**Compact prefabricated box substation, 11 kV to 400 V**

**Who needs it**
- Distribution companies and site developers who need a working substation delivered in one piece and set over a cable pit.

**Duty**
- 630 kVA, 50 Hz, full load without a break, from -25 to +40 C
- Losses at full load: 8 kW at most
- Two ring cables at 630 A and one transformer circuit
- Network fault: 25 kA for 1 s, 63 kA peak; 75 kV impulse
- Four outgoing 400 V circuits of 250 A, and 100 kvar of power factor correction

**Size and site**
- At most 5.4 m long, 3.4 m wide, 3.0 m high and 8 t filled; one crane lift
- Stands on a concrete ring, 4,600 x 2,700 mm outside, with four M16 bolts on 3,800 x 2,480 mm centres
- All cables rise from the pit; fitters enter the pit from inside
- Snow 2.5 kN/m2; IP33; open doors hold in a 20 m/s wind

**Safety**
- Switching speed must not depend on the operator's hand
- A fault on one phase of the transformer must disconnect all three
- Cable ends and transformer can be reached only once their 11 kV circuit is earthed
- Gas from an internal arc goes away from the operator
- A leak of all the oil stays inside

**Service**
- The transformer and each switchboard can be replaced whole
- Bushings to EN 50180 and EN 50386, M12 lugs on the ring cables

**Business**
- 300 a year
- Middle of the market: cost matters, but buyers compare service life too
- The maker is a general electrical equipment works: sheet metal, welding, machining, coating, coil winding and moulding in house or near by, with the usual suppliers of castings, forgings, extrusions, plastics and catalogue switchgear

---

**Two switchboards and a transformer on 4.6 metres**

I start with the currents. 630 kVA is 33 A at 11 kV and 909 A at 400 V. The ring carries 630 A past the transformer, so most of the 11 kV copper is sized by the ring and its 63 kA peak.

The 11 kV side needs three bays: two ring cables and the transformer feeder. The 400 V side also needs three: incomer, feeders and capacitors. At 750 mm a bay, each board is about 2.3 m long. Set in a row with a 1.9 m transformer room, they need about 6.5 m, and the foundation gives 4.6 m. So the boards stand back to back, 11 kV at the front and 400 V at the rear, and the transformer takes the full depth of the right end. The 400 V board is worked from outside through its doors. The 11 kV board has an aisle about 600 mm deep, with the manhole to the pit in its floor.

The base is a mitred ring of steel channel, 160 x 65 x 8, with seven joists and a 3 mm floor. Folded 3 mm posts and rails are welded on it, and 2 mm sheet closes it. At 300 a year, laser cutting and the press brake suit nearly all the sheet work: there are many shapes and few of each, so press tools wouldn't pay. Doors are folded pans 25 deep, stiffened with welded sections.

For the lift, two tubes cross the base, and a 49.4 mm steel pin slides 150 mm out of each end. At the 8 t limit a pin carries 19.6 kN on average; the transformer's end is heavier, so I reckon with 25 kN. With the sling against the pin's head that is 25,000 x 150 / 11,800 = 320 MPa, which calls for 42CrMo4 and not mild steel. The drawn-out head's inner face stands only 5 mm beyond the roof's edge, so the slings need a spreader beam wider than the roof.

The roof is a separate weldment on six M12 bolts. With it off, a crane reaches the transformer and both boards. A welded roof would save the bolts but would have to be cut open for every replacement. The middle rafter carries the most, 1.21 m of roof. Under the snow that is 3.03 kN/m, or 2.8 kN m over 2.7 m. At 320 mm deep under the ridge, its 50 x 2 foot flange sees about 86 MPa.

**Oil that swells and heat that must leave**

The windings run at 2.7 A/mm2: foil 420 x 0.8 on the 400 V side, 3 mm wire on the 11 kV side. Copper loss comes to about 6.2 kW and the core adds about 0.8 kW, so 7 kW must leave.

The tank's long walls are corrugated from 1.5 mm steel: 52 fins, each 280 deep and 1,060 high, with 31 m2 of face in all. I weigh a sealed tank, whose fins flex as the oil swells, against a conservator. Flexing fins must stay free. A free 280 mm face under the 47 kPa present when the 35 kPa relief valve lifts would see over 700 MPa, so it would bulge for good. I fit a conservator of 62 litres, enough for a swell of 8% of 570 litres (46 litres), and tie each fin across its middle. The span halves, and the stress drops to about 55 MPa in service and 195 MPa at relief, so the sheet needs a guaranteed yield above that.

Natural draught through the room is weak: 1.25 m of rise at 15 K gives about 0.7 Pa, too little for mesh and slats. Two fans on the transformer doors move about 960 m3/h, which removes 4.8 kW at 15 K. Walls and eaves must shed the other 2.2 kW.

Under the tank lies a welded tray, 1,714 x 1,500 x 240 inside. Less the rails that stand in it, it holds about 610 litres.

**Switches that ignore the hand**

Each 11 kV switch has three positions, closed, open and earthed, 60 degrees apart. The moving contacts reach a radius of 98 mm, so at open they stand 98 mm from the fixed ones even centre to centre. In air I want 125 mm clear, which this rotor can't give. So the contacts sit in a cast epoxy shell filled with SF6. At 900 switches a year, pressure-gelation moulds are worth having, and they cast the contacts in place.

A lever coupled straight to the rotor would move as slowly as the operator does. Instead the lever turns a star cam against a sprung roller. Past the crest the spring throws the rotor, with about 40 J.

The feeder is a switch with fuses of the common 292 mm size (IEC 60282-1). A circuit breaker would need relays and current transformers to do the same for 33 A. Each fuse's striker lifts a common flap, which trips all three poles.

The bare busbars are hard-drawn copper, 40 x 15, with 210 mm between phases. At 63 kA peak they feel about 3.3 N/mm. Over a bay that makes 230 N m, or 210 MPa beside the middle bolt hole. At 10 mm thick it would be over 450 MPa, and the bar would stay bent.

Cable doors are held by a bar that lifts only when the switch is earthed. The key for the transformer's gates and rear door leaves the feeder only when that is earthed. The end doors are bolted from inside and backed by fixed guards. Flaps in the cubicle bottoms vent an arc into the pit, and 936 cm2 of floor slots behind the transformer let the gas out, away from the aisle.

**The 400 V side**

The transformer's impedance of about 4.1% limits a fault to 909 / 0.041 = 22 kA. Four 60 x 10 copper bars cross the partition to the board at 1.5 A/mm2. Flexible connectors at the bushings take up growth and welding error.

I buy what has a type test or a catalogue behind it: breakers, fuses, arresters, capacitors, meters, fans, locks, hinges and shaft seals.

**Order of assembly**

Weld the base, floor, tray and frame, then coat them. Build the core and coils, hang them from the lid, tank and fill. Lower in the transformer and both boards and bolt them down. Fit the links, earths and gates. Hang the doors, fit the guards, finish the wiring, bolt on the roof and test.

**Verdicts**

- Size: met, 4.84 x 3.01 x 2.69 m over roof and ridge, of 5.4 x 3.4 x 3.0 allowed.
- Mass: met on an estimate of 6.8 t; to be weighed. One lift: the pins hold by sum, 320 MPa against a yield of 650; to be load-tested, with the wide spreader.
- Foundation: met, 4,600 x 2,700 mm, with bolt holes on 3,800 x 2,480. Pit access: met, by a 600 x 400 mm manhole inside. Bushings and lugs: met, three of 250 A to EN 50180, four of 1,250 A to EN 50386, and holes for M12.
- Losses: 7 kW by sum; to be tested. Full load from -25 to +40 C: to be tested. On hot days it depends on both fans running; what load one alone can carry, and how a stopped fan is reported, must be settled before release.
- Ring current: 1.05 A/mm2 in the busbars, but about 3 in the switches' contact fingers; temperature rise to be tested.
- Fault and impulse: to be tested. The tank's 185 mm2 earth lead is good for 1 s at 25 kA, not for 2 s.
- Four 250 A circuits and 100 kvar: all fitted, but the heating of the 20 x 5 copper taps is to be tested. The four can't all run full at once, since the transformer gives 909 A.
- Oil: missed for volume, since the 570 litres swell to 616 when hot and the tray holds 610. Its walls must be higher, to suit the measured fill. Missed for a jet too. The conservator overhangs the tray by about 10 mm at one end, so a jet from there could miss it. So could one from a fin, 0.22 m inside the tray's wall, and behind the transformer the floor slots would drain it into the pit. Splash plates round the conservator and slatted screens along the fins must turn such jets back into the tray, and be in place for the full-load test. How close the slats can stand without choking the fins has to be worked out.
- Snow: the rafters meet it by sum, 86 MPa where even soft sheet steel stands 140; the sheet between them is to be load-tested. The top rails aren't shown to hold: over each 2.51 m doorway of the switch rooms they carry two rafters between posts, and their bending and twist must be reckoned.
- IP33: to be tested.
- Wind on doors: missed for the two wide 11 kV leaves, which fold back on the narrow ones and have nothing to hold them there. Each needs a catch there, and a second one that holds it about square to the narrow leaf when both are open, since folded flat it stops the narrow leaf from opening. The narrow leaf's stay must be reckoned for both leaves. The rest is to be tested. The narrow leaves' stays have a lever of only 66 mm, against 176 or more elsewhere, so they are the weak ones.
- Switching speed: to be tested. The ring contacts take about 15 J when greased; dry, the spring would not throw them, so the grease is part of the design. Nobody can regrease a sealed shell, so the speed must be measured again after the endurance run.
- Fault on one phase opens all three: to be tested, the pawl's timing above all.
- Access only when earthed: met at the cable doors, missed at the transformer. There the key holds the gates and the rear door, but an arm can pass over the gates, which end 1.84 m above the sill, so the reach to live parts is to be tested. Fixed mesh must close this gap. How it leaves way for the cables to the fans and gate sensors, and for the roof's rear bolt, which is reached over the gates, has to be worked out. A hand can also pass under the gates, which end 100 mm above the sill, and under the end guards, which end 72 mm above it. Fixed mesh must close these gaps too; under the end guards it must stand behind the door stays, which swing there. How much room it must leave the gates and the stays has to be worked out. The 400 V breaker has no key lock, so a back-feed must be locked off by procedure. It needs one, so that the gates' key comes free only with this breaker locked open. How the feeder's lock is to hold the one key and free the other has to be worked out.
- Arc: missed. A second flap, in each cubicle's top, opens into the switch room and not into the pit. A closed duct must lead that gas into the transformer room. This room's louvres and fans face the front too, so they need shutters that the gas blows shut, and the doors at the right-hand end need a relief flap that lets it out there. All these have to be sized from the arc's pressure, and the whole is then to be tested.
- Whole replacement: met, with the roof off. The boards, at most 2.46 m long with the ledge under the link's hood, rise through 2.59 m, and the transformer, 1.55 m, through 1.88 m.
- Cost: not costed. Service life: not shown. Buyers compare both, so a costing at 300 a year and the life of coating, seals and contacts are still owed.

The model below doesn't yet have the higher tray walls, the splash plates and screens, the catches of the wide leaves, the mesh over and under the gates and under the end guards, the 400 V breaker's key lock, the feeder's lock for both keys, the gas duct, the shutters and the relief flap. It must not be released without them.

design.py (build123d, millimetres) builds the pieces and their assembly, and ends with product, the parts list, where each made piece names the folder of its shop programs. Its other words: bodies: what moves as one, the first standing still; joins: how the copies of a body hold; joints: a tree, each at 0 in the pose drawn; stops: copies that meet at the end of a range; loops: pins that close a linkage; couples: gears, screws, belts and cables; followers: pushed along until they touch; springs: their two ends; order: each copy with the way it comes from, and how far; show: about six seconds of the product at work; bends: pressed aside as the other moves; carries: the load of its use; yearly: how many are made in a year; spec: the ratings, loads, sizes and flows of such a product; drives: what moves each axis; tools: tool points with their payload; harnesses: wires and cables with their ends, holds and runs, cut to length; fills: oil, gas, sand, potting or vacuum in a vessel, not drawn. Part 1 of 9:

FILE: design.py
"""Prefabricated box substation, 630 kVA, 11 / 0.4 kV: transformer room at the right, MV room at front left, LV room behind it."""
from collections import defaultdict, namedtuple
from math import acos, asin, atan2, cos, degrees, hypot, pi, radians, sin, sqrt, tan

from build123d import *


def grid(us, vs):
    return [(u, v) for u in us for v in vs]


def corners(u, v):
    return grid((-u, u), (-v, v))


def row(count, pitch, middle=0):
    return [middle + (k - (count - 1) / 2) * pitch for k in range(count)]


def shifted(points, du, dv):
    return [(u + du, v + dv) for u, v in points]


def dial(radius, angle):
    """A point at an angle from the second axis toward the first, as on a clock."""
    return radius * sin(radians(angle)), radius * cos(radians(angle))


# ---------------------------------------------------------------- Sizes

# Standard screws and nuts
HEXAGON = {5: (8, 3.5, 4.7), 6: (10, 4, 5.2), 8: (13, 5.3, 6.8), 10: (16, 6.4, 8.4), 12: (18, 7.5, 10.8), 16: (24, 10, 14.8)}  # across flats, head, nut
PAN_HEAD = {4: (8, 3.1), 4.8: (9.1, 4), 5: (9.5, 3.7)}  # diameter, height
CAP_HEAD = {4: (7, 3), 5: (8.5, 4), 6: (10, 5), 8: (13, 6), 10: (16, 8)}  # diameter, key
CLEAR = {4: 4.5, 5: 5.5, 6: 6.6, 8: 9, 10: 11, 12: 13.5, 16: 17.5}
CONICAL = {8: (18, 2), 10: (23, 2.5), 12: (29, 3), 16: (39, 4)}  # DIN 6796 washers, pressed flat: diameter, thickness
COARSE = {4: 0.7, 5: 0.8, 6: 1, 8: 1.25, 10: 1.5, 12: 1.75, 16: 2}
FINE, THREAD_LEAD, LEAD_IN = 2, 0.75, 1  # pitch of the large threads; chamfers: on a thread in pitches, on a pin
RIVET_HOLE, TAPPING_PILOT = 4.1, 3.8
SPRING_PIN_D = 5  # nominal diameter: that of the drilled hole
SPRING_PIN_L = 40  # length
SPRING_PIN_WALL = 1  # wall thickness
SPRING_PIN_CHAMFER = 1  # length of the tapered ends
SPRING_PIN_SLOT = 0.6  # slot width, fitted
BOTH = (-1, 1)
PX, NX, PY, NY, UP, DOWN = (1, 0, 0), (-1, 0, 0), (0, 1, 0), (0, -1, 0), (0, 0, 1), (0, 0, -1)
CUT, COMMON = Mode.SUBTRACT, Mode.INTERSECT

# Housing
LENGTH, WIDTH = 4600, 2700
BASE_H, DOOR_H, RAIL_H = 160, 2100, 110
EAVE_Z = BASE_H + DOOR_H + RAIL_H
CORNER_FRONT, CORNER_END, MID_POST = 90, 150, 110  # post faces, to the middle of the seams
TRANSFORMER_LEAF, WIDE_LEAF, LEFT_LEAF, RIGHT_LEAF, END_FRONT_LEAF, END_REAR_LEAF = 900, 790, 550, 380, 1420, 870
SWITCH_OPENING, TRANSFORMER_OPENING = LEFT_LEAF + 2 * WIDE_LEAF + RIGHT_LEAF, 2 * TRANSFORMER_LEAF
SWITCH_X = -LENGTH / 2 + CORNER_FRONT + SWITCH_OPENING / 2
TRANSFORMER_X = LENGTH / 2 - CORNER_FRONT - TRANSFORMER_LEAF
CROSS_X = SWITCH_X + (SWITCH_OPENING + MID_POST) / 2  # middle posts and cross partition
SPINE_Y = -WIDTH / 2 + CORNER_END + END_FRONT_LEAF + MID_POST / 2  # end posts and long partition
FRAME_T, SKIN_T, LIGHT_T, FLOOR_T = 3, 2, 1.5, 3
FRAME_R, SKIN_R, INNER_R = 5, 3, 4  # inside bend radii of frame, outer skin and inner sheets
FRAME_BEND = FRAME_T + FRAME_R
SEAM, SILL_GAP = 4, 3
LEAF_DEPTH, REBATE, LIP, STOP_LEG, STOP_T, GASKET_W, GASKET_T = 25, 31, 25, 30, 5, 25, 9  # the leaf's edge squeezes the gasket by a third
STOP_BACK = REBATE + STOP_T
FLANGE = 30  # of partitions and cabinet sides

# Base
BEAM_W, BEAM_T, JOIST_H, JOIST_W, JOIST_T = 65, 8, 140, 65, 8
JOIST_TOP = BASE_H - BEAM_T
FLOOR_Z = JOIST_TOP + FLOOR_T
INNER_X, INNER_Y = LENGTH / 2 - BEAM_W, WIDTH / 2 - BEAM_W
LIFT_X, LIFT_Z, LIFT_HEAD, LIFT_HEAD_T, LIFT_PROUD = 1485, 90, 75, 14, 10
LIFT_LABEL, LIFT_LABEL_Z = (70, 100), 62  # on the doors, over the front pins
LIFT_TUBE, LIFT_BORE, LIFT_PIN, LIFT_TRAVEL, LIFT_STOP = 70, 50, 450, 150, 400
LIFT_SHANK, LIFT_CHAMFER, LIFT_SCREW_Z, LIFT_SHOULDER = LIFT_BORE - 0.6, 2, LIFT_TUBE / 2 + 3, 16
LIFT_HOLE, LIFT_SLOT, LIFT_MOUTH = LIFT_TUBE + 0.1, 12, WIDTH / 2 + LIFT_PROUD
LIFT_SLOT_YS = (LIFT_MOUTH - LIFT_STOP, LIFT_MOUTH - LIFT_STOP + LIFT_TRAVEL - 1)
ANCHOR_X, ANCHOR_PLATE, ANCHOR_HOLE, FLOOR_PLUG = 1900, 90, 22, 40  # a socket reaches each M16 foundation bolt through a plugged hole in the floor
ANCHOR_Y, EARTH_ENTRY = INNER_Y - ANCHOR_PLATE / 2, (CROSS_X + 65, 820)  # the site's earth conductors rise through the second
MANHOLE, MANHOLE_Y, MANHOLE_T, TRIMMER, TRIMMER_T = (600, 400), -990, 5, 50, 5
MANHOLE_LAP, MANHOLE_EYE_X, PIT_VENT, PIT_VENTS = 25, 322, (130, 6), grid(row(4, 142, TRANSFORMER_X), row(30, 16, 1020))

# Hinges, stays and bolts; heights are above the sill
HINGE_ZS, HINGE, HINGE_T = (245, 1350, 1850), 60, 8
HINGE_STUD_U, HINGE_STUD, HINGE_PEG, HINGE_PEG_Z = 22, 18, 5, 21
STILE, STILE_T, STILE_U, STILE_L, STILE_Z = 40, 5, 8, 2000, (HINGE_ZS[0] + HINGE_ZS[2]) / 2  # an angle behind the hinges
DOOR_SWING, FOLD = 95, 80
STAY_Y, STAY_Z, STAY_W, STAY_T, STAY_FOOT, STAY_PIN, STAY_PIN_L, STAY_HOLE = 57, 36, 32, 10, 28, 16, 20, 16.6
TRACK_Y, TRACK_Z, TRACK_T, TRACK_LEG, TRACK_EDGE, KEYHOLE, OVERRUN = 29, STAY_Z + STAY_T + 1, 4, 28, 19, 22, 12
STAY_KNOB = (STAY_PIN, TRACK_T + 1.1), (KEYHOLE - 2, 2 * TRACK_T + 1.1), (28, 20)  # neck, collar and head: diameter and top
BOLT_INSET, END_BOLT_INSET, BOLT_Z, BOLT_Y, BOLT_THROW = 58, 100, 100, STOP_BACK + 5.2, 25
STIFFENER_L, RIB_W, RIB_H, RIB_T, RIB_PITCH, HINGE_RIB_W, HINGE_RIB_T = 1900, 30, 20, 2.5, 460, 40, 5
BOND_ZS, BOND_U, BOND_DROP, LUG_T = (1970, 1650), 70, 18, 1  # earth screws in stiffeners and door stops
FAN_TIE_U, FAN_TIE_Z = 90, 1790  # near the hinges, so that the cable crosses along their axis

# Lock
LOCK_INSET, LOCK_Z, LOCK_W, LOCK_H = 88, 1087, 86, 170
COVER_Y, COVER_Z, COVER_SWING = -14, 70, 100
LOCK_CUT, LOCK_SCREW_Z = (60, 120), 76
CRANK, CAM_Y, CAM_T, ROD_W, ROD_T, ROD_TIP = 28, REBATE - 0.8, 6, 25, 4, 10
CRANK_SHUT = CRANK * sin(radians(45))
TONGUE_X, TONGUE_W, RAMP_TURN, RAMP_START, RAMP_SLOPE = 20 - LOCK_INSET, 24, 140, -10, 0.25
TONGUE_STEP, TONGUE_STEP_X, ROD_RAMP, GUIDE_SPAN = REBATE + SKIN_T + 0.2 - CAM_Y, TONGUE_X + 10, 12, 300
ROD_X, ROD_Y = (CRANK + CRANK_SHUT) / 2, CAM_Y + CAM_T + 0.1
ROD_GUIDES = [(-ROD_X, DOOR_H - 240), (ROD_X, 240)]
LABEL_W, LABEL_H, LABEL_Z, LABEL_T = 78, 114, 146, 0.5

# Hood, fan and louvre
HOOD_W, HOOD_H, HOOD_D, HOOD_KNEE, HOOD_TOP, HOOD_Z = 700, 405, 55, 325, 20, 1568
HOOD_SCREWS = grid((-HOOD_W / 2 + 16, HOOD_W / 2 - 16), (40, 290))
HOOD_OUTLET_XS, HOOD_OUTLET = row(8, 84), (80, 45, 2)  # the air leaves at 7 m/s, for 40 Pa
FAN, FAN_D, FAN_BORE, FAN_Z = 280, 80, 266, 1750
FAN_HOLES, FAN_SCREEN_T = corners(121, 121), 1
AIR_SLOT = 2.3  # it passes no 2.5 mm wire, IP3X
LOUVRE_W, LOUVRE_H, LOUVRE_Z, LOUVRE_RIM, LOUVRE_PROUD, SLATS, SLAT_PITCH = 440, 710, 500, 38, 4, 17, 37
RIVET_EDGE, RAIL_RIVET, STILE_RIVET = 10, 103, 209
LOUVRE_RIVETS = corners(LOUVRE_W / 2 - RIVET_EDGE, STILE_RIVET) + corners(RAIL_RIVET, LOUVRE_H / 2 - RIVET_EDGE)
LOUVRE_CUT = (LOUVRE_W - 2 * LOUVRE_RIM + 6, LOUVRE_H - 2 * LOUVRE_RIM + 6)

# Lattice window and signs
WINDOW_W, WINDOW_H, WINDOW_Z, LATTICE_BAR = 456, 380, 1450, 9
LATTICE_X, LATTICE_Z, LATTICE_SQUARE, LATTICE_CENTRE, LATTICE_RAIL = 126, 116, (126, 80), (120, 114), 38
PANE_W, PANE_H, PANE_T = 490, 414, 4
SIGN_W, SIGN_H, SIGN_Z, SIGN_T = 312, 150, 1214, 1
SIGN_RIVETS = corners(SIGN_W / 2 - RIVET_EDGE, SIGN_H / 2 - RIVET_EDGE)
TRIANGLE_R, TRIANGLE_Z = 172, 1194
TRIANGLE_RIVETS = [dial(TRIANGLE_R - 30, a) for a in (0, 120, 240)]

# Roof
ROOF_L, ROOF_W, ROOF_PITCH, BAND, BANDS, BAND_STEP = 4840, 3010, 7.5, 42, 3, 10
FASCIA_H, SLOPE = BANDS * BAND - SKIN_T, tan(radians(ROOF_PITCH))
VENT_PITCH, END_VENT_PITCH, VENT_RADII, VENT_SLOT = 110, 90, (11, 21), 4
SOFFIT_LAP, BAND_FOOT, FASCIA_FOOT, ROOF_SHEETS, RAFTER_Y, RAFTER_FOOT, FOAM_T, FOAM_Y = 20, 25, 42, 4, 1460, 50, 50, 1130
EAVE, VERGE = (ROOF_W - WIDTH) / 2, (ROOF_L - LENGTH) / 2  # overhangs
RAFTER_XS = (-2190, *row(ROOF_SHEETS - 1, ROOF_L / ROOF_SHEETS), 2190)
FOAM_W, FOAM_BOARDS = 280, (3, 4, 4, 3)  # between the rafters
ROOF_BOLT_Y, ROOF_BOLT_HOLE, ROOF_WASHER, ROOF_LUG_X, ROOF_LUG_Y = WIDTH / 2 - 42, 26, (44, 13.5, 4), 14, 900  # the holes take up 7 each way between the weldments

# Door leaves. hand: 1 if hinged at the left, seen from outside; ribs: stiffeners, from the hinge
Leaf = namedtuple("Leaf", "piece width hand ribs has")
VENT_LEFT = Leaf("Transformer leaf left", TRANSFORMER_LEAF, 1, (170, 730), {"vents", "sign", "strip", "stay"})
VENT_RIGHT = Leaf("Transformer leaf right", TRANSFORMER_LEAF, -1, (170, 730), {"vents", "triangle", "lock", "lock labels", "lifting label", "stay"})
NARROW_LEFT = Leaf("Narrow leaf left", LEFT_LEAF, 1, (275,), {"carries", "strip", "stay"})
NARROW_RIGHT = Leaf("Narrow leaf right", RIGHT_LEAF, -1, (190,), {"carries", "strip", "stay"})
WIDE_LEFT = Leaf("Wide leaf left", WIDE_LEAF, 1, (170, 620), {"sign", "lifting label", "strip"})
WIDE_RIGHT = Leaf("Wide leaf right", WIDE_LEAF, -1, (110,), {"window", "lock", "lock labels"})
LV_LEFT = Leaf("LV leaf left", SWITCH_OPENING / 2, 1, (220, 900), {"strip", "stay"})
LV_RIGHT = Leaf("LV leaf right", SWITCH_OPENING / 2, -1, (220, 900), {"lock", "stay"})
END_FRONT = Leaf("End leaf front", END_FRONT_LEAF, -1, (250, 710, 1170), {"stay"})
END_REAR = Leaf("End leaf rear", END_REAR_LEAF, 1, (220, 650), {"stay"})
REAR_DOOR = Leaf("Rear leaf", END_REAR_LEAF, -1, (220, 650), {"lock", "key lock", "stay"})  # to the transformer's LV side and the site earth terminal
BACK_PANEL, REAR_JAMB_X = TRANSFORMER_OPENING - REAR_DOOR.width - MID_POST, -CROSS_X - REAR_DOOR.width - MID_POST  # seen from the rear


class Stay:
    """A door stay, from the hinge seam: its pivot on the sill, and its knob on the open leaf"""

    def __init__(self, kind, pivot, reach):
        swing, depth = radians(DOOR_SWING), TRACK_Y + HINGE_T
        self.kind, self.pivot = kind, pivot
        self.arm = hypot(reach * cos(swing) + depth * sin(swing) - pivot, reach * sin(swing) - depth * cos(swing) + STAY_Y + HINGE_T)
        self.shut = pivot + sqrt(self.arm ** 2 - (STAY_Y - TRACK_Y) ** 2)
        self.keyhole = reach + (KEYHOLE - STAY_PIN) / 2 - 0.1


WIDE_STAY, LONG_STAY, SHORT_STAY = Stay("Wide", 440, 390), Stay("Long", 280, 260), Stay("Short", 110, 80)

# What the housing carries
BAY, MV_FRONT, LV_FRONT, GAUGE = 750, -710, 1150, 660
BAY_XS, JOIST_XS = row(3, BAY, SWITCH_X), row(4, BAY, SWITCH_X)
POLE_YS = row(3, 210, 565)  # behind the cubicle's front
FOOT_X, MV_FOOT_YS, LV_FOOT_YS = BAY / 2 - 19, (80, 860), (80, 720)
MANHOLE_SCREW_YS = row(2, 300, MANHOLE_Y)
MANHOLE_SCREWS = grid(row(2, 2 * FOOT_X, SWITCH_X), MANHOLE_SCREW_YS)
LV_ENTRY, LV_ENTRY_Y, GLAND_PLATE_SCREWS = (560, 120), 150, [(-300, 0), (300, 0)]
LINK_Z, LINK_YS = 2130, row(4, 100, 580)  # underside of the LV link bars: N, a, b, c
LINK_WINDOW, LINK_PLATE = (440, 110), (520, 180, 10)
LINK_PLATE_SCREWS = corners(240, 70)
LINK_COMB_X, LINK_COMB_BACK, LINK_POST, LINK_POST_T, LINK_POST_Y = 955, 50, (40, 80), 3, 830  # the post stands over a joist
LINK_POST_BOLTS = grid(row(2, 40, LINK_POST_Y), [LINK_Z + 35])
LINK_HOOD_X, LINK_HOOD_Y, LINK_HOOD_Z, LINK_HOOD_SCREWS = -375, 840, 2198, grid(row(2, 440, -100), [858])  # its end, front and top
MV_CABLE_Z, MV_CABLE_D, MV_GROMMET, MV_CABLE_RISE = 840, 24, 50, 48  # they cross the partition already rising, bent on a former to 13 diameters
EARTH_Z, EARTH_W, EARTH_T, EARTH_TAIL = 420, 40, 10, 1190
EARTH_YS, EARTH_END, EARTH_LINK_LEG = (40, 530), 800, 60  # the main bar's two posts and its rear end; from a link's bend to its screw
AUX_HOLE, AUX_BORE, AUX_Y, AUX_Z, MV_AUX_HOLE = 32, 26, 1000, 2280, (-560, 2180)
THERMOSTAT_AT, HEATER_AT, UNIT_SCREWS = (-900, 2000), (-1150, 360), 90  # y and z on the MV partition
LAMP_YS, LAMP_Z, LAMP_SCREWS = (-300, -900, 1200), 2100, 370  # transformer, MV and LV room; the last stands upright

# Transformer, 630 kVA, with a conservator; heights are from the underside of its skids
RATING, HV_VOLTS, LV_VOLTS, HERTZ, SWITCH_KV = 630000, 11000, 400, 50, 12
TRAY_L, TRAY_W, TRAY_H, BEARER_H, RAIL_W, RAIL_T, RAIL_L = 1720, 1500, 240, 200, 75, 8, 1400
TRANSFORMER_Z = FLOOR_Z + FLOOR_T + BEARER_H
SKID_W, SKID_H, SKID_T, SKID_L, SKID_BOLT_Y = 100, 50, 6, 900, 400
TANK_L, TANK_W, TANK_H, TANK_T, RIM, RIM_T, LID_GASKET, SQUEEZE, LID_T = 1220, 500, 1090, 6, 60, 10, 4, 1, 8  # each flat gasket is thicker than its gap by the squeeze
TANK_Z = SKID_H + TANK_T
RIM_Z = TANK_Z + TANK_H + RIM
LID_Z = RIM_Z + LID_GASKET + LID_T  # its top
LID_BOLT_OUT, LID_BOLT_XS, LID_BOLT_YS = 35, row(9, 148), row(3, 160)
LID_STOP_W, HANGER_SHIM, BUSHING_PLATE = 10, 5, (590, 140, 20)
LID_BOLTS = grid(LID_BOLT_XS, [s * (TANK_W / 2 + LID_BOLT_OUT) for s in BOTH]) + grid([s * (TANK_L / 2 + LID_BOLT_OUT) for s in BOTH], LID_BOLT_YS)
FINS, FIN_PITCH, FIN_DEPTH, FIN_GAP, FIN_RIM, FIN_ROD_W, FIN_ROD_T = 26, 45, 280, 8, 15, 12, 4
FIN_TIE_W, FIN_TIE_L = 5, 930
CORE_STEPS = ((220, 66), (195, 120), (160, 164), (120, 196), (70, 218))  # sheet width, stack: 1.52 T at 12.2 V a turn
CORE_SHEET, CORE_D, LIMB_PITCH, CORE_WINDOW, FOOT_SOLE, FOOT_W, FOOT_RECESS, FOOT_RECESS_H = 0.27, 230, 390, 480, 20, 80, 32, 26
YOKE_H, CORE_HALF = CORE_STEPS[0][0], CORE_STEPS[-1][1] / 2
YOKE_RISE, CORE_Z = (CORE_WINDOW + YOKE_H) / 2, TANK_Z + FOOT_SOLE + YOKE_H + CORE_WINDOW / 2
CLAMP_H, CLAMP_W, CLAMP_T, CLAMP_L, PAD_T = 160, 65, 8, 1120, 3
CLAMP_Y = CORE_HALF + PAD_T
YOKE_BOLT_X, TIE_X, TIE_Y, HANGER_X, HANGER_T, LIFTING_LUG_T = 525, LIMB_PITCH / 2, CLAMP_Y + 38, 480, 10, 12
COIL_H, COLLAR_H, LV_BORE, LV_OUTSIDE, HV_BORE, HV_OUTSIDE = 440, 20, 244, 282, 312, 374  # with the turns, the gap gives a short-circuit voltage of 4.1%
COIL_BULGE, DUCT, DUCTS, START_BAR_Y, FINISH_BAR_Y, LEAD_LIFT = 16, 4, 16, 118, 138, 6  # the coils bulge toward +y over the two bars that are wound in
LV_TURNS, LV_FOIL, HV_TURNS, HV_WIRE = 19, (420, 0.8), 950, 3  # the middle tap is at 905 turns
BOARD_T, BOARD_EDGE = (CORE_WINDOW - COIL_H) / 2, 205
CLAMP_TOP = CORE_Z + CORE_WINDOW / 2 + CLAMP_H
LEAD_RAIL_Z = CLAMP_TOP - CLAMP_T - BOARD_T
LEAD_W, LEAD_T, LEAD_X, STAR_Y, PHASE_Y, STAR_Z = 40, 8, 30, 193, 220, 980
GROOVE_XS, GROOVE_W, GROOVE_H = [x + s * LEAD_X for x in row(3, LIMB_PITCH) for s in BOTH], LEAD_W + 2, LEAD_LIFT + LEAD_T + 1
LV_BUSHING_XS, HV_BUSHING_XS, BUSHING_Y = row(4, 150), row(3, 270), 120
STEM_FOOT, FLAG_Z, FLAG_HOLE_ZS, FLAG_T = -58, 100, (180, 220), 12  # above the lid
LV_STEM, STEM_HEAD, STEM_HEAD_H, STEM_TOP, STEM_THREAD_L, BLIND_THREAD = 30, 50, 20, FLAG_Z + 40, 64, 20  # M30 x 2, EN 50386
LV_GASKET, HV_GASKET, STEM_SEAL_ZS, STEM_RECESS, LV_CAP = 3, 4, (67, 75), 45, (62, 30.5, 6)  # the stems' seals lie on plain shank, below the threads
HV_STUDS, HV_FLANGE, HV_TOP, HV_CAP = [dial(123 / 2, a) for a in (45, 135, 225, 315)], 24, 235, 16  # EN 50180
HV_STEM, HV_STEM_ZS, HV_SHANK, HV_SHANK_ZS, HV_THREAD_LS = 12, (-105, HV_TOP + 65), 20, (-75, HV_TOP - 20), (26, 55)
CAP_D, CAP_TOP_D, CAP_RIM, CAP_BORE, CAP_RECESS, CAP_SEAL_T = 60, 36, 8, 12.5, 28, 4
FILLER_X, FILLER_H, TAP_X, THERMOMETER_X, LUG_Y = -530, 220, 430, 560, 200
FILLER_D, FILLER_BORE, FILLER_THREAD, FILLER_THREAD_L = 60, 50, 52, 24
DRAIN_Z, DRAIN_BOSS, TANK_EARTH_Z, TAP_STUD_XS = 45, (42, 27, 25), 120, row(3, 250, -400)
VESSEL_D, VESSEL_L, VESSEL_T, VESSEL_END_T, VESSEL_PORT = 280, 1040, 2, 4, 110  # the conservator: 62 litres, for a swell of 8% of the oil
OIL_PIPE, OIL_PIPE_T, OIL_PIPE_AT, OIL_PIPE_LEAN, VESSEL_REACH, VESSEL_SUMP = 33.7, 3.2, (580, 110), 20, 430, 18
VESSEL_X, VESSEL_Z = shifted([dial(VESSEL_REACH, OIL_PIPE_LEAN)], OIL_PIPE_AT[0], 0)[0]  # above the lid
SADDLE_Y, SADDLE_XS, BREATHER_Y = 240, (545, 675), -420
VESSEL_HOLES = (DRAIN_BOSS[0] + 0.1, BREATHER_Y, 0), (OIL_PIPE + 0.1, OIL_PIPE_AT[1], 180 + OIL_PIPE_LEAN)  # diameter, y, angle from the top
BAR_W, BAR_T = 60, 10  # LV copper
FLEX_HOLE_ZS, FLEX_BOW = (380, 420), 20  # the flexibles' upper holes, above the lid

# Guard gates and inner doors
PIN_U, PIN_Y, INNER_DEPTH, GATE_SWING = 7, 24, 20, 97.4  # the pins stand before the doors, so that these fold back flat
INNER_FACE = -INNER_DEPTH
GATE_X, GATE_Y, GATE_Z, GATE_H, GATE_HINGE_Z, GATE_BOLT_Z = 765, 200, 950, 1700, 650, 1400
GATE_GAP, MULLION, MULLION_T = 26, (60, 40), 3  # the gates shut against a mullion, whose keep stands in the gap between them
GATE_W, GATE_TOP = GATE_X - PIN_U - GATE_GAP / 2, GATE_Z + GATE_H / 2
MULLION_L = GATE_TOP + BASE_H - FLOOR_Z
GATE_POST, GATE_SENSOR, GATE_STUDS = (700, 890), (730, 1760), ((845, 0, 620), (725, INNER_FACE, 620))
KEY_LOCK, KEY_BOLT, KEY_THROW, KEY_LOCK_X, KEY_LOCK_SCREWS = (70, 36, 26), 16, 25, 10, grid([60], (-9, 9))  # trapped-key locks: length, height, depth
GATE_LOCK_X, GATE_KEEP_X, DOOR_KEY_INSET, DOOR_KEY_Z, DOOR_KEEP_OUT = 9, -2, 4, 800, 18
GUARD_Y, GUARD_ZS, GUARD_FOOT, GUARD_SLOT, GUARD_STUD_INSET, GUARD_STUD_ZS = 58, (72, 2068), 32, 18, 16, (350, 1750)  # behind the end doors

# MV cubicles: x from the middle, y from the front, z from the floor
MV_D, MV_H, MV_HALF = 940, 1850, BAY / 2 - 2
MV_INSIDE = MV_HALF - SKIN_T
SWITCH_Z, WALL_Y, CHAMBER_Z, DECK_T, BRACKET_T = 1330, 180, 1125, 6, 4  # the drive's chamber stands 125 clear of the front fuse
SHELL_R, SHELL_T, SHELL_YS, SHELL_SPLIT, SHELL_FLANGE = 125, 12, (200, 900), -30, 20  # heights in the switch and its drive are above the switch's axis
SHELL_Y, SHELL_L = sum(SHELL_YS) / 2, SHELL_YS[1] - SHELL_YS[0]
SHELL_RIM, SHELL_BOLT_XS, SHELL_PEG, SHELL_PEG_H = (330, SHELL_L + 32), (-146, 146), 14, 6
SHELL_BOLTS, DECK_BOLTS = grid(SHELL_BOLT_XS, row(5, 172, SHELL_Y)), grid(SHELL_BOLT_XS, row(2, 516, SHELL_Y))  # the first close the shell, the others mount it
SHELL_PEGS, NUT_BAR = list(zip(SHELL_BOLT_XS, row(2, 172, SHELL_Y))), (16, 706, 6)
SHELL_BOSS, SHELL_NOSE, SHAFT_SEAL, SEAL_SEAT, SEAL_LEAD = 56, WALL_Y - 5, (40, 25, 7), 8.5, 4  # the boss's nose centres the drive's back plate
MEMBRANE_D, MEMBRANE_T, MEMBRANE_Z = 70, 2.5, -98
ARC_FLAP, ARC_FLAP_AT, FLAP_SLIT, FLAP_SIDES = (200, 560), (225, 565), 2, (-1, -1, 1)  # in each bottom, over the cable pit and clear of the lifting tube
SEAL_LINE, SEAL_CORD, SEAL_GROOVE, SEAL_DEPTH = (2 * SHELL_R + 4, SHELL_L + 4, 20), 5, 6.6, 4  # width, length and corner radius; the cord is squeezed by a fifth
DECK_Z = SWITCH_Z + SHELL_SPLIT - SHELL_FLANGE
CONTACT_R, CONTACT_T, BLADE_R, BLADE_W, BLADE_T, THROW = 78, 10, 98, 30, 3, 60
BLADE_EDGE, BLADE_ROOT, BLADE_PAD, BLADE_BEND_R, BLADE_LEAN, BLADE_FREE = 1.4, 33, 70, 20, 4, 0.5  # the feeder, behind its fuses: each blade is sprung 0.5 aside, with 60 N
FINGER_XS, FINGER_W, FINGER_T, FINGER_EDGE, FINGER_FREE = row(4, 9.5), 6, 5, 2, 0.7  # the ring: eight fingers a pole, 80 N each, drop 0.33 V at 63 kA
BLADE_SET = (BLADE_PAD - BLADE_ROOT) * tan(radians(BLADE_LEAN))
JOURNAL, SPINDLE, SPINDLE_HOLE, PIVOT_HEAD, PIVOT_HEAD_H, PIVOT_SEAT, PIVOT_L = 25, 15.9, 16, 36, 4, 28, 52
SHAFT_FRONT, ROTOR_FRONT, SHAFT_SOCKET, EARTH_ROD_D = 6, SHELL_YS[0] + SHELL_T + 0.2, 40, 16
UPPER_TERMINAL, LOWER_TERMINAL, EARTH_ROD = 300, -275, dial(150, -THROW)
EARTH_STRAP, EARTH_STRAP_W, EARTH_STRAP_T, EARTH_TAP_UP = Vector(EARTH_ROD) + Vector(0, FLOOR_Z + SWITCH_Z - EARTH_Z), 30, 8, 100  # behind each MV cubicle
EARTH_TAP = Vector(0, EARTH_Z - FLOOR_Z) + EARTH_STRAP.normalized() * EARTH_TAP_UP
MV_BAR_W, MV_BAR_T, MV_BUS_T = 40, 10, 15
BAY_BOLT_YS, BAY_BOLT_ZS, FOOT_HOLE = (230, 880), (150, 1812), 11
SLING_W, SLING_T, SLING_LAP, SLING_EYE, SLING_EYE_Z, MV_SLING_YS, LV_SLING_YS = 70, 6, 90, 30, 40, (260, 820), (260, 640)  # lifting plates, from the cabinets' tops
SIDE_RIVETS = [(y, DECK_Z - 34) for y in (260, 860)], [(WALL_Y - 16, z) for z in (1180, 1760)]
BACK_RIVET_ZS, TOP_RIVET_Y, COVER_SCREWS = (350, 1250), 120, grid((-FOOT_X, FOOT_X), (1160, 1780))
MODULE, WHEEL_TEETH, PINION_TEETH, BACKLASH, SQUARE, PIVOT_HOLE = 3, 36, 24, 0.15, 17, 10.1
PINION_X = MODULE * (WHEEL_TEETH + PINION_TEETH) / 2
PLATE_T, CAM_PLATE_T, WHEEL_T, LEVER_T, END_FLOAT = 6, 16, 22, 8, 0.2
SHAFT_SHOULDER, TRIP_CAM_Y, DRIVER_Y, OPENING_LEVER_Y, LEVER_Y, TRIP_Y = 62, 102, 118, 92, 124, 106
FRONT_PLATE_Y, STAR_CAM_Y = SHAFT_SHOULDER - END_FLOAT, DRIVER_Y + CAM_PLATE_T + END_FLOAT
DRIVE_FACE, WHEEL_Y = FRONT_PLATE_Y - PLATE_T, STAR_CAM_Y + CAM_PLATE_T + END_FLOAT
BACK_PLATE_Y, PINION_Y = WALL_Y - PLATE_T, WHEEL_Y + 1
PILLARS, PILLAR_D, SPIGOT, SPIGOT_L, SHORT_THREAD = [(-148, -130), (148, -130), (0, 180)], 20, 9.95, PLATE_T - 1, 13
SQUARE_HOLE, SQUARE_CORNER, OVER_CORNERS, LOOSE_BORE = SQUARE + 0.05, 1, 21.9, 22
STOP_PIN_R, STOP_PIN, STOP_PIN_L, STOP_GROOVE, STOP_DISC = 34, 12, 16, 12.2, 106
HAND_PLAY, SHAFT_PLAY, OVERTRAVEL = 40, 20, 8  # degrees: the dog's play in the wheel and in the driver; the feeder's run past closed, which gives its pawl 9 ms
NOTCH_PITCH = THROW + SHAFT_PLAY / 2
WHEEL_MID = NOTCH_PITCH - HAND_PLAY / 2  # the wheel goes a throw to each side of this
DOG_R, DOG_AT, DOG_L, DOG_GROOVE_DEPTH, DRIVER_R = 30, 255, 40, 13, 37
PINION_HUB, PINION_HUB_YS, PINION_JOURNAL, LEVER_HEXAGON, HEXAGON_Y = 26, (FRONT_PLATE_Y + 0.1, BACK_PLATE_Y - 0.1), 22.9, 19, DRIVE_FACE - END_FLOAT
CAM_SPACER, KNOB_D, KNOB_EDGE, KNOB_PROUD = (30, 23), 12, 3, 28
RELIEF_D, RELIEF_W = {8: 6.2, 12: 9.6}, {8: 2, 12: 3}
CREST_R, NOTCH_R, FLANK_R, ROLLER_D = 62, 38, 55, 22
FLANK = Vector(dial(CREST_R, NOTCH_PITCH / 2)) - Vector(0, NOTCH_R)  # the chord from a notch to its crest
FLANK_CENTRE = Vector(0, NOTCH_R) + FLANK / 2 + Vector(FLANK.Y, -FLANK.X).normalized() * sqrt(FLANK_R ** 2 - FLANK.length ** 2 / 4)
ROLLER_Z = FLANK_CENTRE.Y + sqrt((FLANK_R + ROLLER_D / 2) ** 2 - FLANK_CENTRE.X ** 2)
LEVER_PIVOT_X, SPRING_X, SPRING_D, SPRING_WIRE, SPRING_L, LEVER_W = -110, 70, 46, 6, 135, 24
SPRING_Z, SPRING_COILS = ROLLER_Z + LEVER_W / 2, 12
SPRING_FREE, OPENING_SPRING_FREE = 190, 196  # 17 N/mm: 40 J throw a switch, of which a ring's contacts take 15; 20 J open the feeder, whose contacts take 8
SEAT_T, SPRING_TONGUE, SPRING_GUIDE = 12, ((-15, 0), (-11, 10), (11, 10), (15, 0)), ((-15, 0), (-11, 85), (11, 85), (15, 0))
ARM_L, ARM_W, ARM_T, ARM_HUB, ARM_HEXAGON, ARM_STOP_X = 66, 16, 12, (40, 40), LEVER_HEXAGON + 0.05, 48  # the stop arm bears 300 N m, a lever forced with 750 N
ARM_TURN, ARM_Y = WHEEL_MID * WHEEL_TEETH / PINION_TEETH, DRIVE_FACE - END_FLOAT - ARM_T
ARM_STOPS = grid(row(2, 2 * ARM_STOP_X, PINION_X), [-(ARM_W + STOP_PIN) / 2])
SELECTOR_NOSE, SELECTOR_ZS, SELECTOR_LIFT, SELECTOR_SCREW_ZS, SELECTOR_KNOB_Z = 12, (53, 70, 180), 16, (102, 165), 125  # it stops the arm 15 degrees short of upright
HASP_SPAN, HASP_W, HASP_EYE, HASP_EYE_Y = 54, 50, 11, -16
INTERLOCK_Y, INTERLOCK_W, INTERLOCK_LIFT, GUIDE_Z, KNOB_Z, CATCH_Z = 138, 25, 20, -110, -190, -255
CATCH_NOSE, FEELER_L, FEELER_LEG, FEELER_LEAN, FEELER_FREE, FEELER_ZS = INTERLOCK_Y + 15, 100, 40, 6, 9, (CATCH_Z - 27, CATCH_Z + 3)
KEY_LOCK_Z = SWITCH_Z + KNOB_Z + INTERLOCK_LIFT - (KNOB_D + KEY_BOLT) / 2 - 0.5  # its bolt passes only under the lifted knob
RAMP_OFFSET, RAMP_AT = 19, 85  # the feeder's trip cam is an eccentric, which runs out into a dwell at open
RAMP_R = (Vector(0, ROLLER_Z) - Vector(dial(RAMP_OFFSET, RAMP_AT))).length
DWELL_R = RAMP_OFFSET * cos(radians(RAMP_AT + THROW)) + sqrt(RAMP_R ** 2 - (RAMP_OFFSET * sin(radians(RAMP_AT + THROW))) ** 2)
CLAW_R, CLAW_AT, CLAW_AHEAD, CLAW_BITE, CLAW_LEAD, CLAW_TAIL, CLAW_W, CLAW_HUB = 49, 95, 44, 5, 7, 36, 12, 20  # it drives the shaft 7 degrees ahead of the star cam
CLAW_PIVOT = Vector(dial(CLAW_R, CLAW_AT))
TO_PINION = Vector(PINION_X, 0) - CLAW_PIVOT  # at closed, the pinion's hub holds the claw's tail aside
CLAW_TURN = degrees(atan2(TO_PINION.X, TO_PINION.Y) + acos((CLAW_TAIL ** 2 + TO_PINION.length ** 2 - (PINION_HUB + CLAW_W) ** 2 / 4) / (2 * CLAW_TAIL * TO_PINION.length)))
CLAW_SPRING_D, CLAW_SPRING_WIRE, CLAW_SPRING_COILS, CLAW_SPRING_L, CLAW_SPRING_FREE = 5, 0.6, 14, 18, 25
CLAW_SPRING_AT, CLAW_POCKET, CLAW_SEAT_XS, CLAW_SEAT_SCREW = (4, 14), 6, (18, 34), (30, -1)  # from the claw's pivot, with its tail upright
PAWL_TURN, PAWL_L, PAWL_BITE, PAWL_W = 20, 90, 6, 14
PAWL_PIVOT = dial(hypot(PAWL_L, CREST_R - PAWL_BITE / 2), 180 + PAWL_TURN + degrees(atan2(PAWL_L, CREST_R - PAWL_BITE / 2)))
PAWL_SPRING_D, PAWL_SPRING_WIRE, PAWL_SPRING_COILS, PAWL_SPRING_L, PAWL_SPRING_FREE = 14, 1.4, 8, 30, 46  # 40 N: the nose is home in 5 ms
PAWL_SPRING_AT, PAWL_PEG = (-45, 8), ((-3, 0), (-2, 6), (2, 6), (3, 0))  # from the pawl's pivot
TRIP_X, TRIP_W, TRIP_LIFT, TRIP_TOP, RELEASE_Z, RELEASE_D, RELEASE_L, RELEASE_NOSE = -190, 28, 7, 10, 40, 60, 70, 12
FLAP_X, FLAP_Z, FLAP_T, FLAP_SHAFT, FLAP_BRACKET_T = -300, LOWER_TERMINAL + 18, 12, 20, 3  # z: its underside
TRIP_CABLE, TRIP_TIE_X = (100, 1700), 60  # y and z where the release's cable enters
INNER_HALF, INNER_SILL, CUBICLE_SILL, CABLE_WINDOW, CABLE_WINDOW_Z = 351, 76, 90, (220, 110), 850
MV_HINGE_ZS, CABLE_DOOR_SWINGS, PULL, PULL_Z = (200, 1000), (98.44, 180.25), (20, 120), 870  # swings: beside the doorway's edge, beside another door
LINER_XS, LINER_ZS, LINER_Y = (-335, 295), (100, 1010), -0.5  # the door's second skin; y: its back
LATCH_HOLE, DOOR_LATCH_ZS, DOOR_LATCH_Y, DOOR_TONGUE = 22.3, row(3, 400, 600), SKIN_T + 0.2, (30, 22, 5)  # each bears 450 N of an arc's 3 kPa
FUSE_BODY, FUSE_CAP, FUSE_CAP_L = 292, 45, 33  # IEC 60282-1
CLIP_BACK, CLIP_T, CLIP_BITE, CLIP_FREE = 34, 0.8, 0.3, 5  # each jaw is bent so many degrees further than it sits, for 40 N
UPPER_CLIP_Z = SWITCH_Z + LOWER_TERMINAL
LOWER_CLIP_Z = UPPER_CLIP_Z - FUSE_BODY - FUSE_CAP_L
FUSE_YS = [y - CONTACT_T / 2 - CLIP_BACK for y in POLE_YS]
FINGER_YS = [TRIP_Y + LEVER_T / 2, *FUSE_YS]
FLAP_YS, FLAP_BOLT_YS = (FINGER_YS[0] - 30, FINGER_YS[-1] + 30), row(3, (FINGER_YS[-1] - FINGER_YS[0]) / 2, (FINGER_YS[0] + FINGER_YS[-1]) / 2)
STAND_H, POST_H, POST_Y, ARRESTER_X, ARRESTER_H, LUG_Z, ARRESTER_TAP_Z = 470, 130, -50, -190, 240, 780, 870
STAND_W, STAND_FOOT, STAND_YS = 120, 35, (POLE_YS[0] + POST_Y - 70, POLE_YS[2] + POST_Y + 70)
ARRESTER_STAND_YS = STAND_YS[0], ARC_FLAP_AT[1] + ARC_FLAP[1] / 2 + 15  # the stand bridges the arc flap
ARRESTER_LAP_ZS, ARRESTER_WINDOW_H = (EARTH_Z - FLOOR_Z - EARTH_W / 2, EARTH_Z - FLOOR_Z + 30), 76
POST_R, POST_LEAD_Z, DIVIDER_X, DIVIDER_Y, DIVIDER_Z = 28, 10, 75, -62, 940
DIVIDER_RAIL_L, DIVIDER_RAIL_W, STAND_TIE_X, TIE_AHEAD, SIDE_TIE_Y, SIDE_TIE_ZS, LEG_TIE_X = 690, 60, 46, 100, 45, row(4, 160, 800), 270
STAND_TIE_YS = [y + POST_Y - TIE_AHEAD for y in POLE_YS]
INDICATOR_AT, INDICATOR_CUT, INDICATOR_HOLE = (240, 1225), (92, 45), (310, 130)  # cut-out to IEC 61554
MANOMETER_Z, MANOMETER_STEM, GAS_VALVE_H, COVER_WINDOW, MARK_RADII, MARK_W = 102, 12, 14, 56, (36, 48), 3
SOCKET_D, SOCKET_L, SOCKET_HEXAGON, HAND_BAR_D, HAND_BAR_HOLE, HAND_BAR_L, HAND_BAR_Y = 32, 110, LEVER_HEXAGON + 0.2, 20, 20.25, 400, -90
RING_CABLE_D, RING_CLEAT_T, RING_CLEAT_Z = 36, 50, 180
RING_CLEAT_X = RING_CABLE_D / 2 - 1  # the cleat squeezes the cable's sheath
TERMINATION_L, TERMINATION_D, PALM_T = 220, 30, 4

# The feeder's second earthing switch, under the fuses; angles as on a clock, seen from the front
KNIFE_PIVOT, KNIFE_OPEN, KNIFE_L, KNIFE_T, KNIFE_HUB, KNIFE_SHAFT, KNIFE_LEVER = (-150, 425), -25, 250, 6, 50, 20, 75
FUSE_STAND_YS = (58, STAND_YS[1])
KNIFE_SHAFT_YS = (FUSE_STAND_YS[0] + 0.5, FUSE_STAND_YS[1] - 0.5)
EARTH_CRANK, EARTH_CRANK_HUB, EARTH_CRANK_Y, EARTH_CRANK_T, DEAD_CENTRE = 70, 40, SHAFT_SHOULDER + CAM_PLATE_T, 12, 193
EARTH_LINK_Y = EARTH_CRANK_Y - LEVER_T - 0.1
CRANK_EYE = Vector(0, SWITCH_Z) + Vector(dial(EARTH_CRANK, DEAD_CENTRE - THROW / 2))
LEVER_EYE = Vector(KNIFE_PIVOT) + Vector(dial(KNIFE_LEVER, KNIFE_OPEN - 90))
LINK_KNEE, LINK_SLOT_XS = (-30, -110), (-150, -26)
JAW_Z, JAW_H, JAW_THROAT, JAW_GAP, JAW_RIVET_X, BRAID_Y = 645, 24, -48, 4, -10, 720

# LV board, seen from its own front: incomer, feeders, capacitors
LV_D, LV_H, LV_FLANGE = 800, 1900, 60
LV_WALL_XS = row(4, BAY, -LV_FLANGE / 2)
SPAN = (SKIN_T - (BAY + LV_FLANGE) / 2, (BAY - LV_FLANGE) / 2)  # between two walls, from the bay's middle
PHASES = "nabc"
DROP_XS, BUS_ZS, BUS_Y, BUS_END, STANDOFF = (-1000, *row(3, 100, -BAY)), row(4, 100, 1000), 460, 1080, 50
SUPPORT_XS, SUPPORT_LEG, SUPPORT_T, SUPPORT_ZS = [x - 40 for x in LV_WALL_XS[1:]], 70, 10, (BUS_ZS[0] - 50, BUS_ZS[3] + 50)
COMB_W, COMB_GROOVE, COMB_TOOTH, STRAP_T, COMB_BOLT_ZS = 30, BAR_W + 0.4, BAR_T - 1, 20, row(2, 200, sum(BUS_ZS) / 4)
ACB_Z, ACB_W, ACB_H, ACB_YS, ACB_PAD_Y, ACB_PAD_ZS, ACB_PAD_T = 1250, 360, 400, (30, 330), 370, (140, 250), 12
ACB_FACE, ACB_FEET = (300, 280), grid((-150, 150), (80, 280))
MCCB_Z, MOUNT_Y, MCCB_POLE, MCCB_PAD, MCCB_PAD_Z, MCCB_SCREWS = 780, 80, 35, 71.6, 29.8, [(-17.5, -55), (17.5, 55)]  # catalogue sizes
FEEDER_XS, MOUNT_T, MCCB_SEAT = row(4, 140), 5, 82
BREAKER_XS = [*FEEDER_XS, BAY]
TAP_W, TAP_T, TAP_DROP, TAP_COMB_T, TAP_COMB_YS = 20, 5, 32, 20, (62, 250)
CABLE_RAIL_Z, CABLE_RAIL_H, CABLE_RAIL_SLOTS = 350, 70, row(16, MCCB_POLE)
CAPACITOR_XS, CAPACITOR_Z, CAPACITOR_H, CAPACITOR_FEET = row(2, 200), 160, 270, (55, 305)
METER_Z, METER_CUT, METER_D, LATCH_X, LATCH_Z, LATCH_Y, LV_HINGE_ZS = 1780, 92, 60, 318, 1050, 11, (300, 1650)
BOARD_DOOR_SWINGS = {"Incomer door": 104.95, "Feeder door": 179.3, "Capacitor door": 179.25}
DIN_L, DIN_SCREW_X, AUX_TAP_X, AUX_TAP_Z, DROP_BACK = 300, 137.5, -595, 1720, 55  # the control supply leaves the neutral busbar and the three droppers
SUPPLY_TIES = grid([-540], row(4, -300, 1150))  # on the back
RAIL_DEVICES = {"Terminal strip": (10, 6.2, 50, 44), "Control breaker": (2, 17.8, 85, 68), "Control isolator": (4, 17.8, 90, 66)}  # poles, pitch, height, depth
CONTROL_XS, TERMINAL_Z = {"Terminal strip-1": -95, "Control breaker-1": -8, "Control breaker-2": 28, "Control isolator-1": 84}, 30
RISER_X, RISER_Y = DROP_XS[0] - 70, LV_FRONT - AUX_Y  # where the auxiliary cables rise
WALL_TIE_X, WALL_TIE_ZS, DOOR_TIE_X, DOOR_TIE_Z = 44, row(5, 180, 1000), -270, 1700
CT_TIES, DATA_TIES, MODULE_TIE = grid(row(3, -170, 350), [ACB_Z + 40]), grid([80], (1540, 1720)), (130, 540)  # y and z on the walls
PLATE_TIES = grid(row(3, -130, -170), [65])  # from the middle of the control plate
DATA_Z, ROOF_TIE_XS = 1850, row(3, 190, -770) + row(3, 190, -30)  # where the meter's link crosses the dividers, and is tied
WALL_STUD, DOOR_STUD, STUD_COLLAR = ((SPAN[0], 45, 350), PX), ((DOOR_TIE_X, INNER_FACE + SKIN_T, 620), PY), 1.8  # earth studs: place in the bay, and way
LOW_STUD = (DOOR_TIE_X, INNER_FACE + SKIN_T, 300), PY
LINER_STUD = (DOOR_TIE_X, LINER_Y, LOW_STUD[0][2]), PY

# Earthing, cable ways and auxiliaries
WET_X, DRY_X = CROSS_X + SKIN_T / 2, CROSS_X - SKIN_T / 2  # the cross partition's faces: transformer side, switch side
CLEAT_X, CLEAT_Z, CLEAT_T, CLEAT_H, CLEAT_L, CLEAT_BOLTS, CLEAT_BRACKET_T = 565, 1400, 25, 40, 480, row(2, 210), 8
EARTH_STUD, TANK_LEAD_Y, NEUTRAL_LINK_X, PE_END = 30, 330, -920, 330
EARTH_LINK_YS = MV_FRONT + MV_D + EARTH_STRAP_T, LV_FRONT - BUS_Y - EARTH_T  # the faces of the MV and the LV earth bar
BRIDGE_FOOT, TIE_RAIL_L, TIE_RAIL_UP, LINTEL_RAIL_UP, LINTEL_Z, HEATER_RAIL_Y = 40, 1660, 12, 66, 2290, -1150
LAMP_L, LAMP_D = 350, 32
THERMOSTAT, HEATER = (70, 100, 45), (70, 220, 60)


# ---------------------------------------------------------------- Sketches and features
def outline(points):
    area = sum(a[0] * b[1] - a[1] * b[0] for a, b in zip(points, [*points[1:], points[0]]))
    with BuildSketch() as sketch:
        Polygon(*(points if area > 0 else points[::-1]), align=None)
    return sketch.sketch


def rectangles(places, width, height, radius=0):
    with BuildSketch() as sketch:
        with Locations(*places):
            RectangleRounded(width, height, radius) if radius else Rectangle(width, height)
    return sketch.sketch


def circles(places, diameter):
    with BuildSketch() as sketch:
        with Locations(*places):
            Circle(diameter / 2)
    return sketch.sketch


def tie_slots(places, turn=0, width=3):
    """Pairs of slots, through which a cable tie passes; the cable runs along the second axis, or so far turned from it."""
    with BuildSketch() as sketch:
        with Locations(*[Location(place, turn) for place in places]):
            with GridLocations(width + 5, 0, 2, 1):
                Rectangle(width, 7)
    return sketch.sketch


def slot(start, end, width):
    with BuildSketch() as sketch:
        with Locations(((start[0] + end[0]) / 2, (start[1] + end[1]) / 2)):
            SlotCenterToCenter(hypot(end[0] - start[0], end[1] - start[1]), width, rotation=degrees(atan2(end[1] - start[1], end[0] - start[0])))
    return sketch.sketch


def hexagon(across_flats):
    with BuildSketch() as sketch:
        RegularPolygon(across_flats / 2, 6, major_radius=False)
    return sketch.sketch


def sector(inner, outer, start, end):
    """Part of a ring, between two clock angles."""
    with BuildSketch() as sketch:
        with BuildLine():
            for radius in (inner, outer):
                ThreePointArc(dial(radius, start), dial(radius, (start + end) / 2), dial(radius, end))
            for angle in (start, end):
                Line(dial(inner, angle), dial(outer, angle))
        make_face()
    return sketch.sketch


def channel(height, width, wall):
    return outline([(0, 0), (width, 0), (width, wall), (wall, wall), (wall, height - wall), (width, height - wall), (width, height), (0, height)])


def angle_section(leg, wall):
    return outline([(0, 0), (leg, 0), (leg, wall), (wall, wall), (wall, leg), (0, leg)])

def box_section(width, height, wall):
    return rectangles([(0, 0)], width, height, 2 * wall) - rectangles([(0, 0)], width - 2 * wall, height - 2 * wall, wall)


def folded(points, thickness, radius=None):
    """Section of bent sheet. The points run along one face, with the metal on their left (on their right if the thickness is negative)."""
    radius = radius or abs(thickness)
    face = [Vector(p) for p in points]
    ways = [(b - a).normalized() for a, b in zip(face, face[1:])]
    lefts = [Vector(-w.Y, w.X) for w in (ways[0], *ways, ways[-1])]
    back = [p + (a + b) * (thickness / (1 + a.dot(b))) for p, a, b in zip(face, lefts, lefts[1:])]
    inside, outside = [], []
    for p, q, a, b in zip(face[1:], back[1:], ways, ways[1:]):
        hollow = a.cross(b).Z * thickness < 0
        inside.append(p if hollow else q)
        outside.append(q if hollow else p)
    sharp = outline([(p.X, p.Y) for p in face + back[::-1]])
    with BuildSketch() as sketch:
        add(sharp)
        for bends, size in ((inside, radius), (outside, radius + abs(thickness))):
            fillet([v for v in sketch.vertices() if any((Vector(v) - p).length < 1e-4 for p in bends)], size)
    return sketch.sketch


def prism(sketch, axis, start, end, mode=Mode.ADD):
    """Extrudes a sketch along X (drawn in y, z), Y (drawn in x, z) or Z (drawn in x, y)."""
    low, high = sorted((start, end))
    plane = {"X": Plane.YZ.offset(low), "Y": Plane.XZ.offset(-high), "Z": Plane.XY.offset(low)}[axis]
    extrude(plane.location * sketch, high - low, dir=plane.z_dir, mode=mode)


def block(x0, x1, y0, y1, z0, z1, mode=Mode.ADD):
    with Locations(((x0 + x1) / 2, (y0 + y1) / 2, (z0 + z1) / 2)):
        Box(abs(x1 - x0), abs(y1 - y0), abs(z1 - z0), mode=mode)


def boss(diameter, axis, start, end, places=((0, 0),)):
    prism(circles(places, diameter), axis, start, end)


def holes(diameter, axis, start, end, places=((0, 0),)):
    prism(circles(places, diameter), axis, start, end, CUT)


def turned(profile, at=(0, 0, 0), mode=Mode.ADD):
    """Revolves a profile of (radius, z) about an upright axis."""
    revolve(Pos(at) * Plane.XZ.location * outline(profile), Axis(at, UP), mode=mode)


def tap_drill(d, depth):
    """Size of the drill for a blind thread, and the depth of its point."""
    core = round(d - COARSE[d] + 0.001, 1)
    return core, round(depth + 2 * COARSE[d] + core / 5)


def tapped_hole(d, depth, at, out):
    core, tip = tap_drill(d, depth)
    profile = outline([(0, 0), (d / 2, 0), (d / 2, -depth), (core / 2, -depth), (core / 2, core / 2 * tan(radians(20)) - tip), (0, -tip)])
    revolve(Plane(at, z_dir=out).location * Plane.XZ.location * profile, Axis(at, out), mode=CUT)


def tray(x0, x1, z0, z1, depth, radius=INNER_R):
    """A sheet on y = 0 with four flanges folded toward +y and relieved corners."""
    (x0, x1), bend = sorted((x0, x1)), SKIN_T + radius
    prism(folded([(x0, depth), (x0, 0), (x1, 0), (x1, depth)], SKIN_T, radius), "Z", z0 + bend, z1 - bend)
    prism(folded([(depth, z1), (0, z1), (0, z0), (depth, z0)], SKIN_T, radius), "X", x0 + bend, x1 - bend)


def ring(outside, bore, height):
    with BuildPart() as part:
        boss(outside, "Z", 0, height)
        holes(bore, "Z", 0, height)
    return part.part


def plate(width, height, thickness, radius=0, hole=0, places=()):
    with BuildPart() as part:
        prism(rectangles([(0, 0)], width, height, radius), "Z", 0, thickness)
        if hole:
            holes(hole, "Z", 0, thickness, places)
    return part.part


# ---------------------------------------------------------------- Standard parts
def chamfered_hexagon(across_flats, height):
    flat, corner = across_flats / 2, 0.6 * across_flats
    prism(hexagon(across_flats), "Z", 0, height)
    turned([(0, 0), (corner, 0), (corner, height - 0.07 * across_flats), (0.96 * flat, height), (0, height)], mode=COMMON)


def make_hex_bolt(d, length):
    with BuildPart() as part:
        chamfered_hexagon(*HEXAGON[d][:2])
        boss(d, "Z", -length, 0)
    return part.part


def make_flange_bolt(d, length):
    with BuildPart() as part:
        chamfered_hexagon(HEXAGON[d][0], d)
        turned([(0, -length), (d / 2, -length), (d / 2, 0), (d + 1, 0), (d + 1, 1.2), (0, 4)])
    return part.part


def make_nut(d, across_flats=None, height=None):
    with BuildPart() as part:
        chamfered_hexagon(across_flats or HEXAGON[d][0], height or HEXAGON[d][2])
        holes(d, "Z", 0, height or HEXAGON[d][2])
    return part.part


def make_flange_nut(d):
    with BuildPart() as part:
        chamfered_hexagon(HEXAGON[d][0], d)
        turned([(0, 0), (d + 1, 0), (d + 1, 1.2), (0, 4)])
        holes(d, "Z", 0, d)
    return part.part


def make_lap_nut(d):
    """With a captive conical washer, which keeps a copper joint pressed."""
    with BuildPart() as part:
        boss(CONICAL[d][0], "Z", 0, CONICAL[d][1])
        prism(hexagon(HEXAGON[d][0]), "Z", 0, CONICAL[d][1] + HEXAGON[d][2])
        holes(d, "Z", 0, CONICAL[d][1] + HEXAGON[d][2])
    return part.part
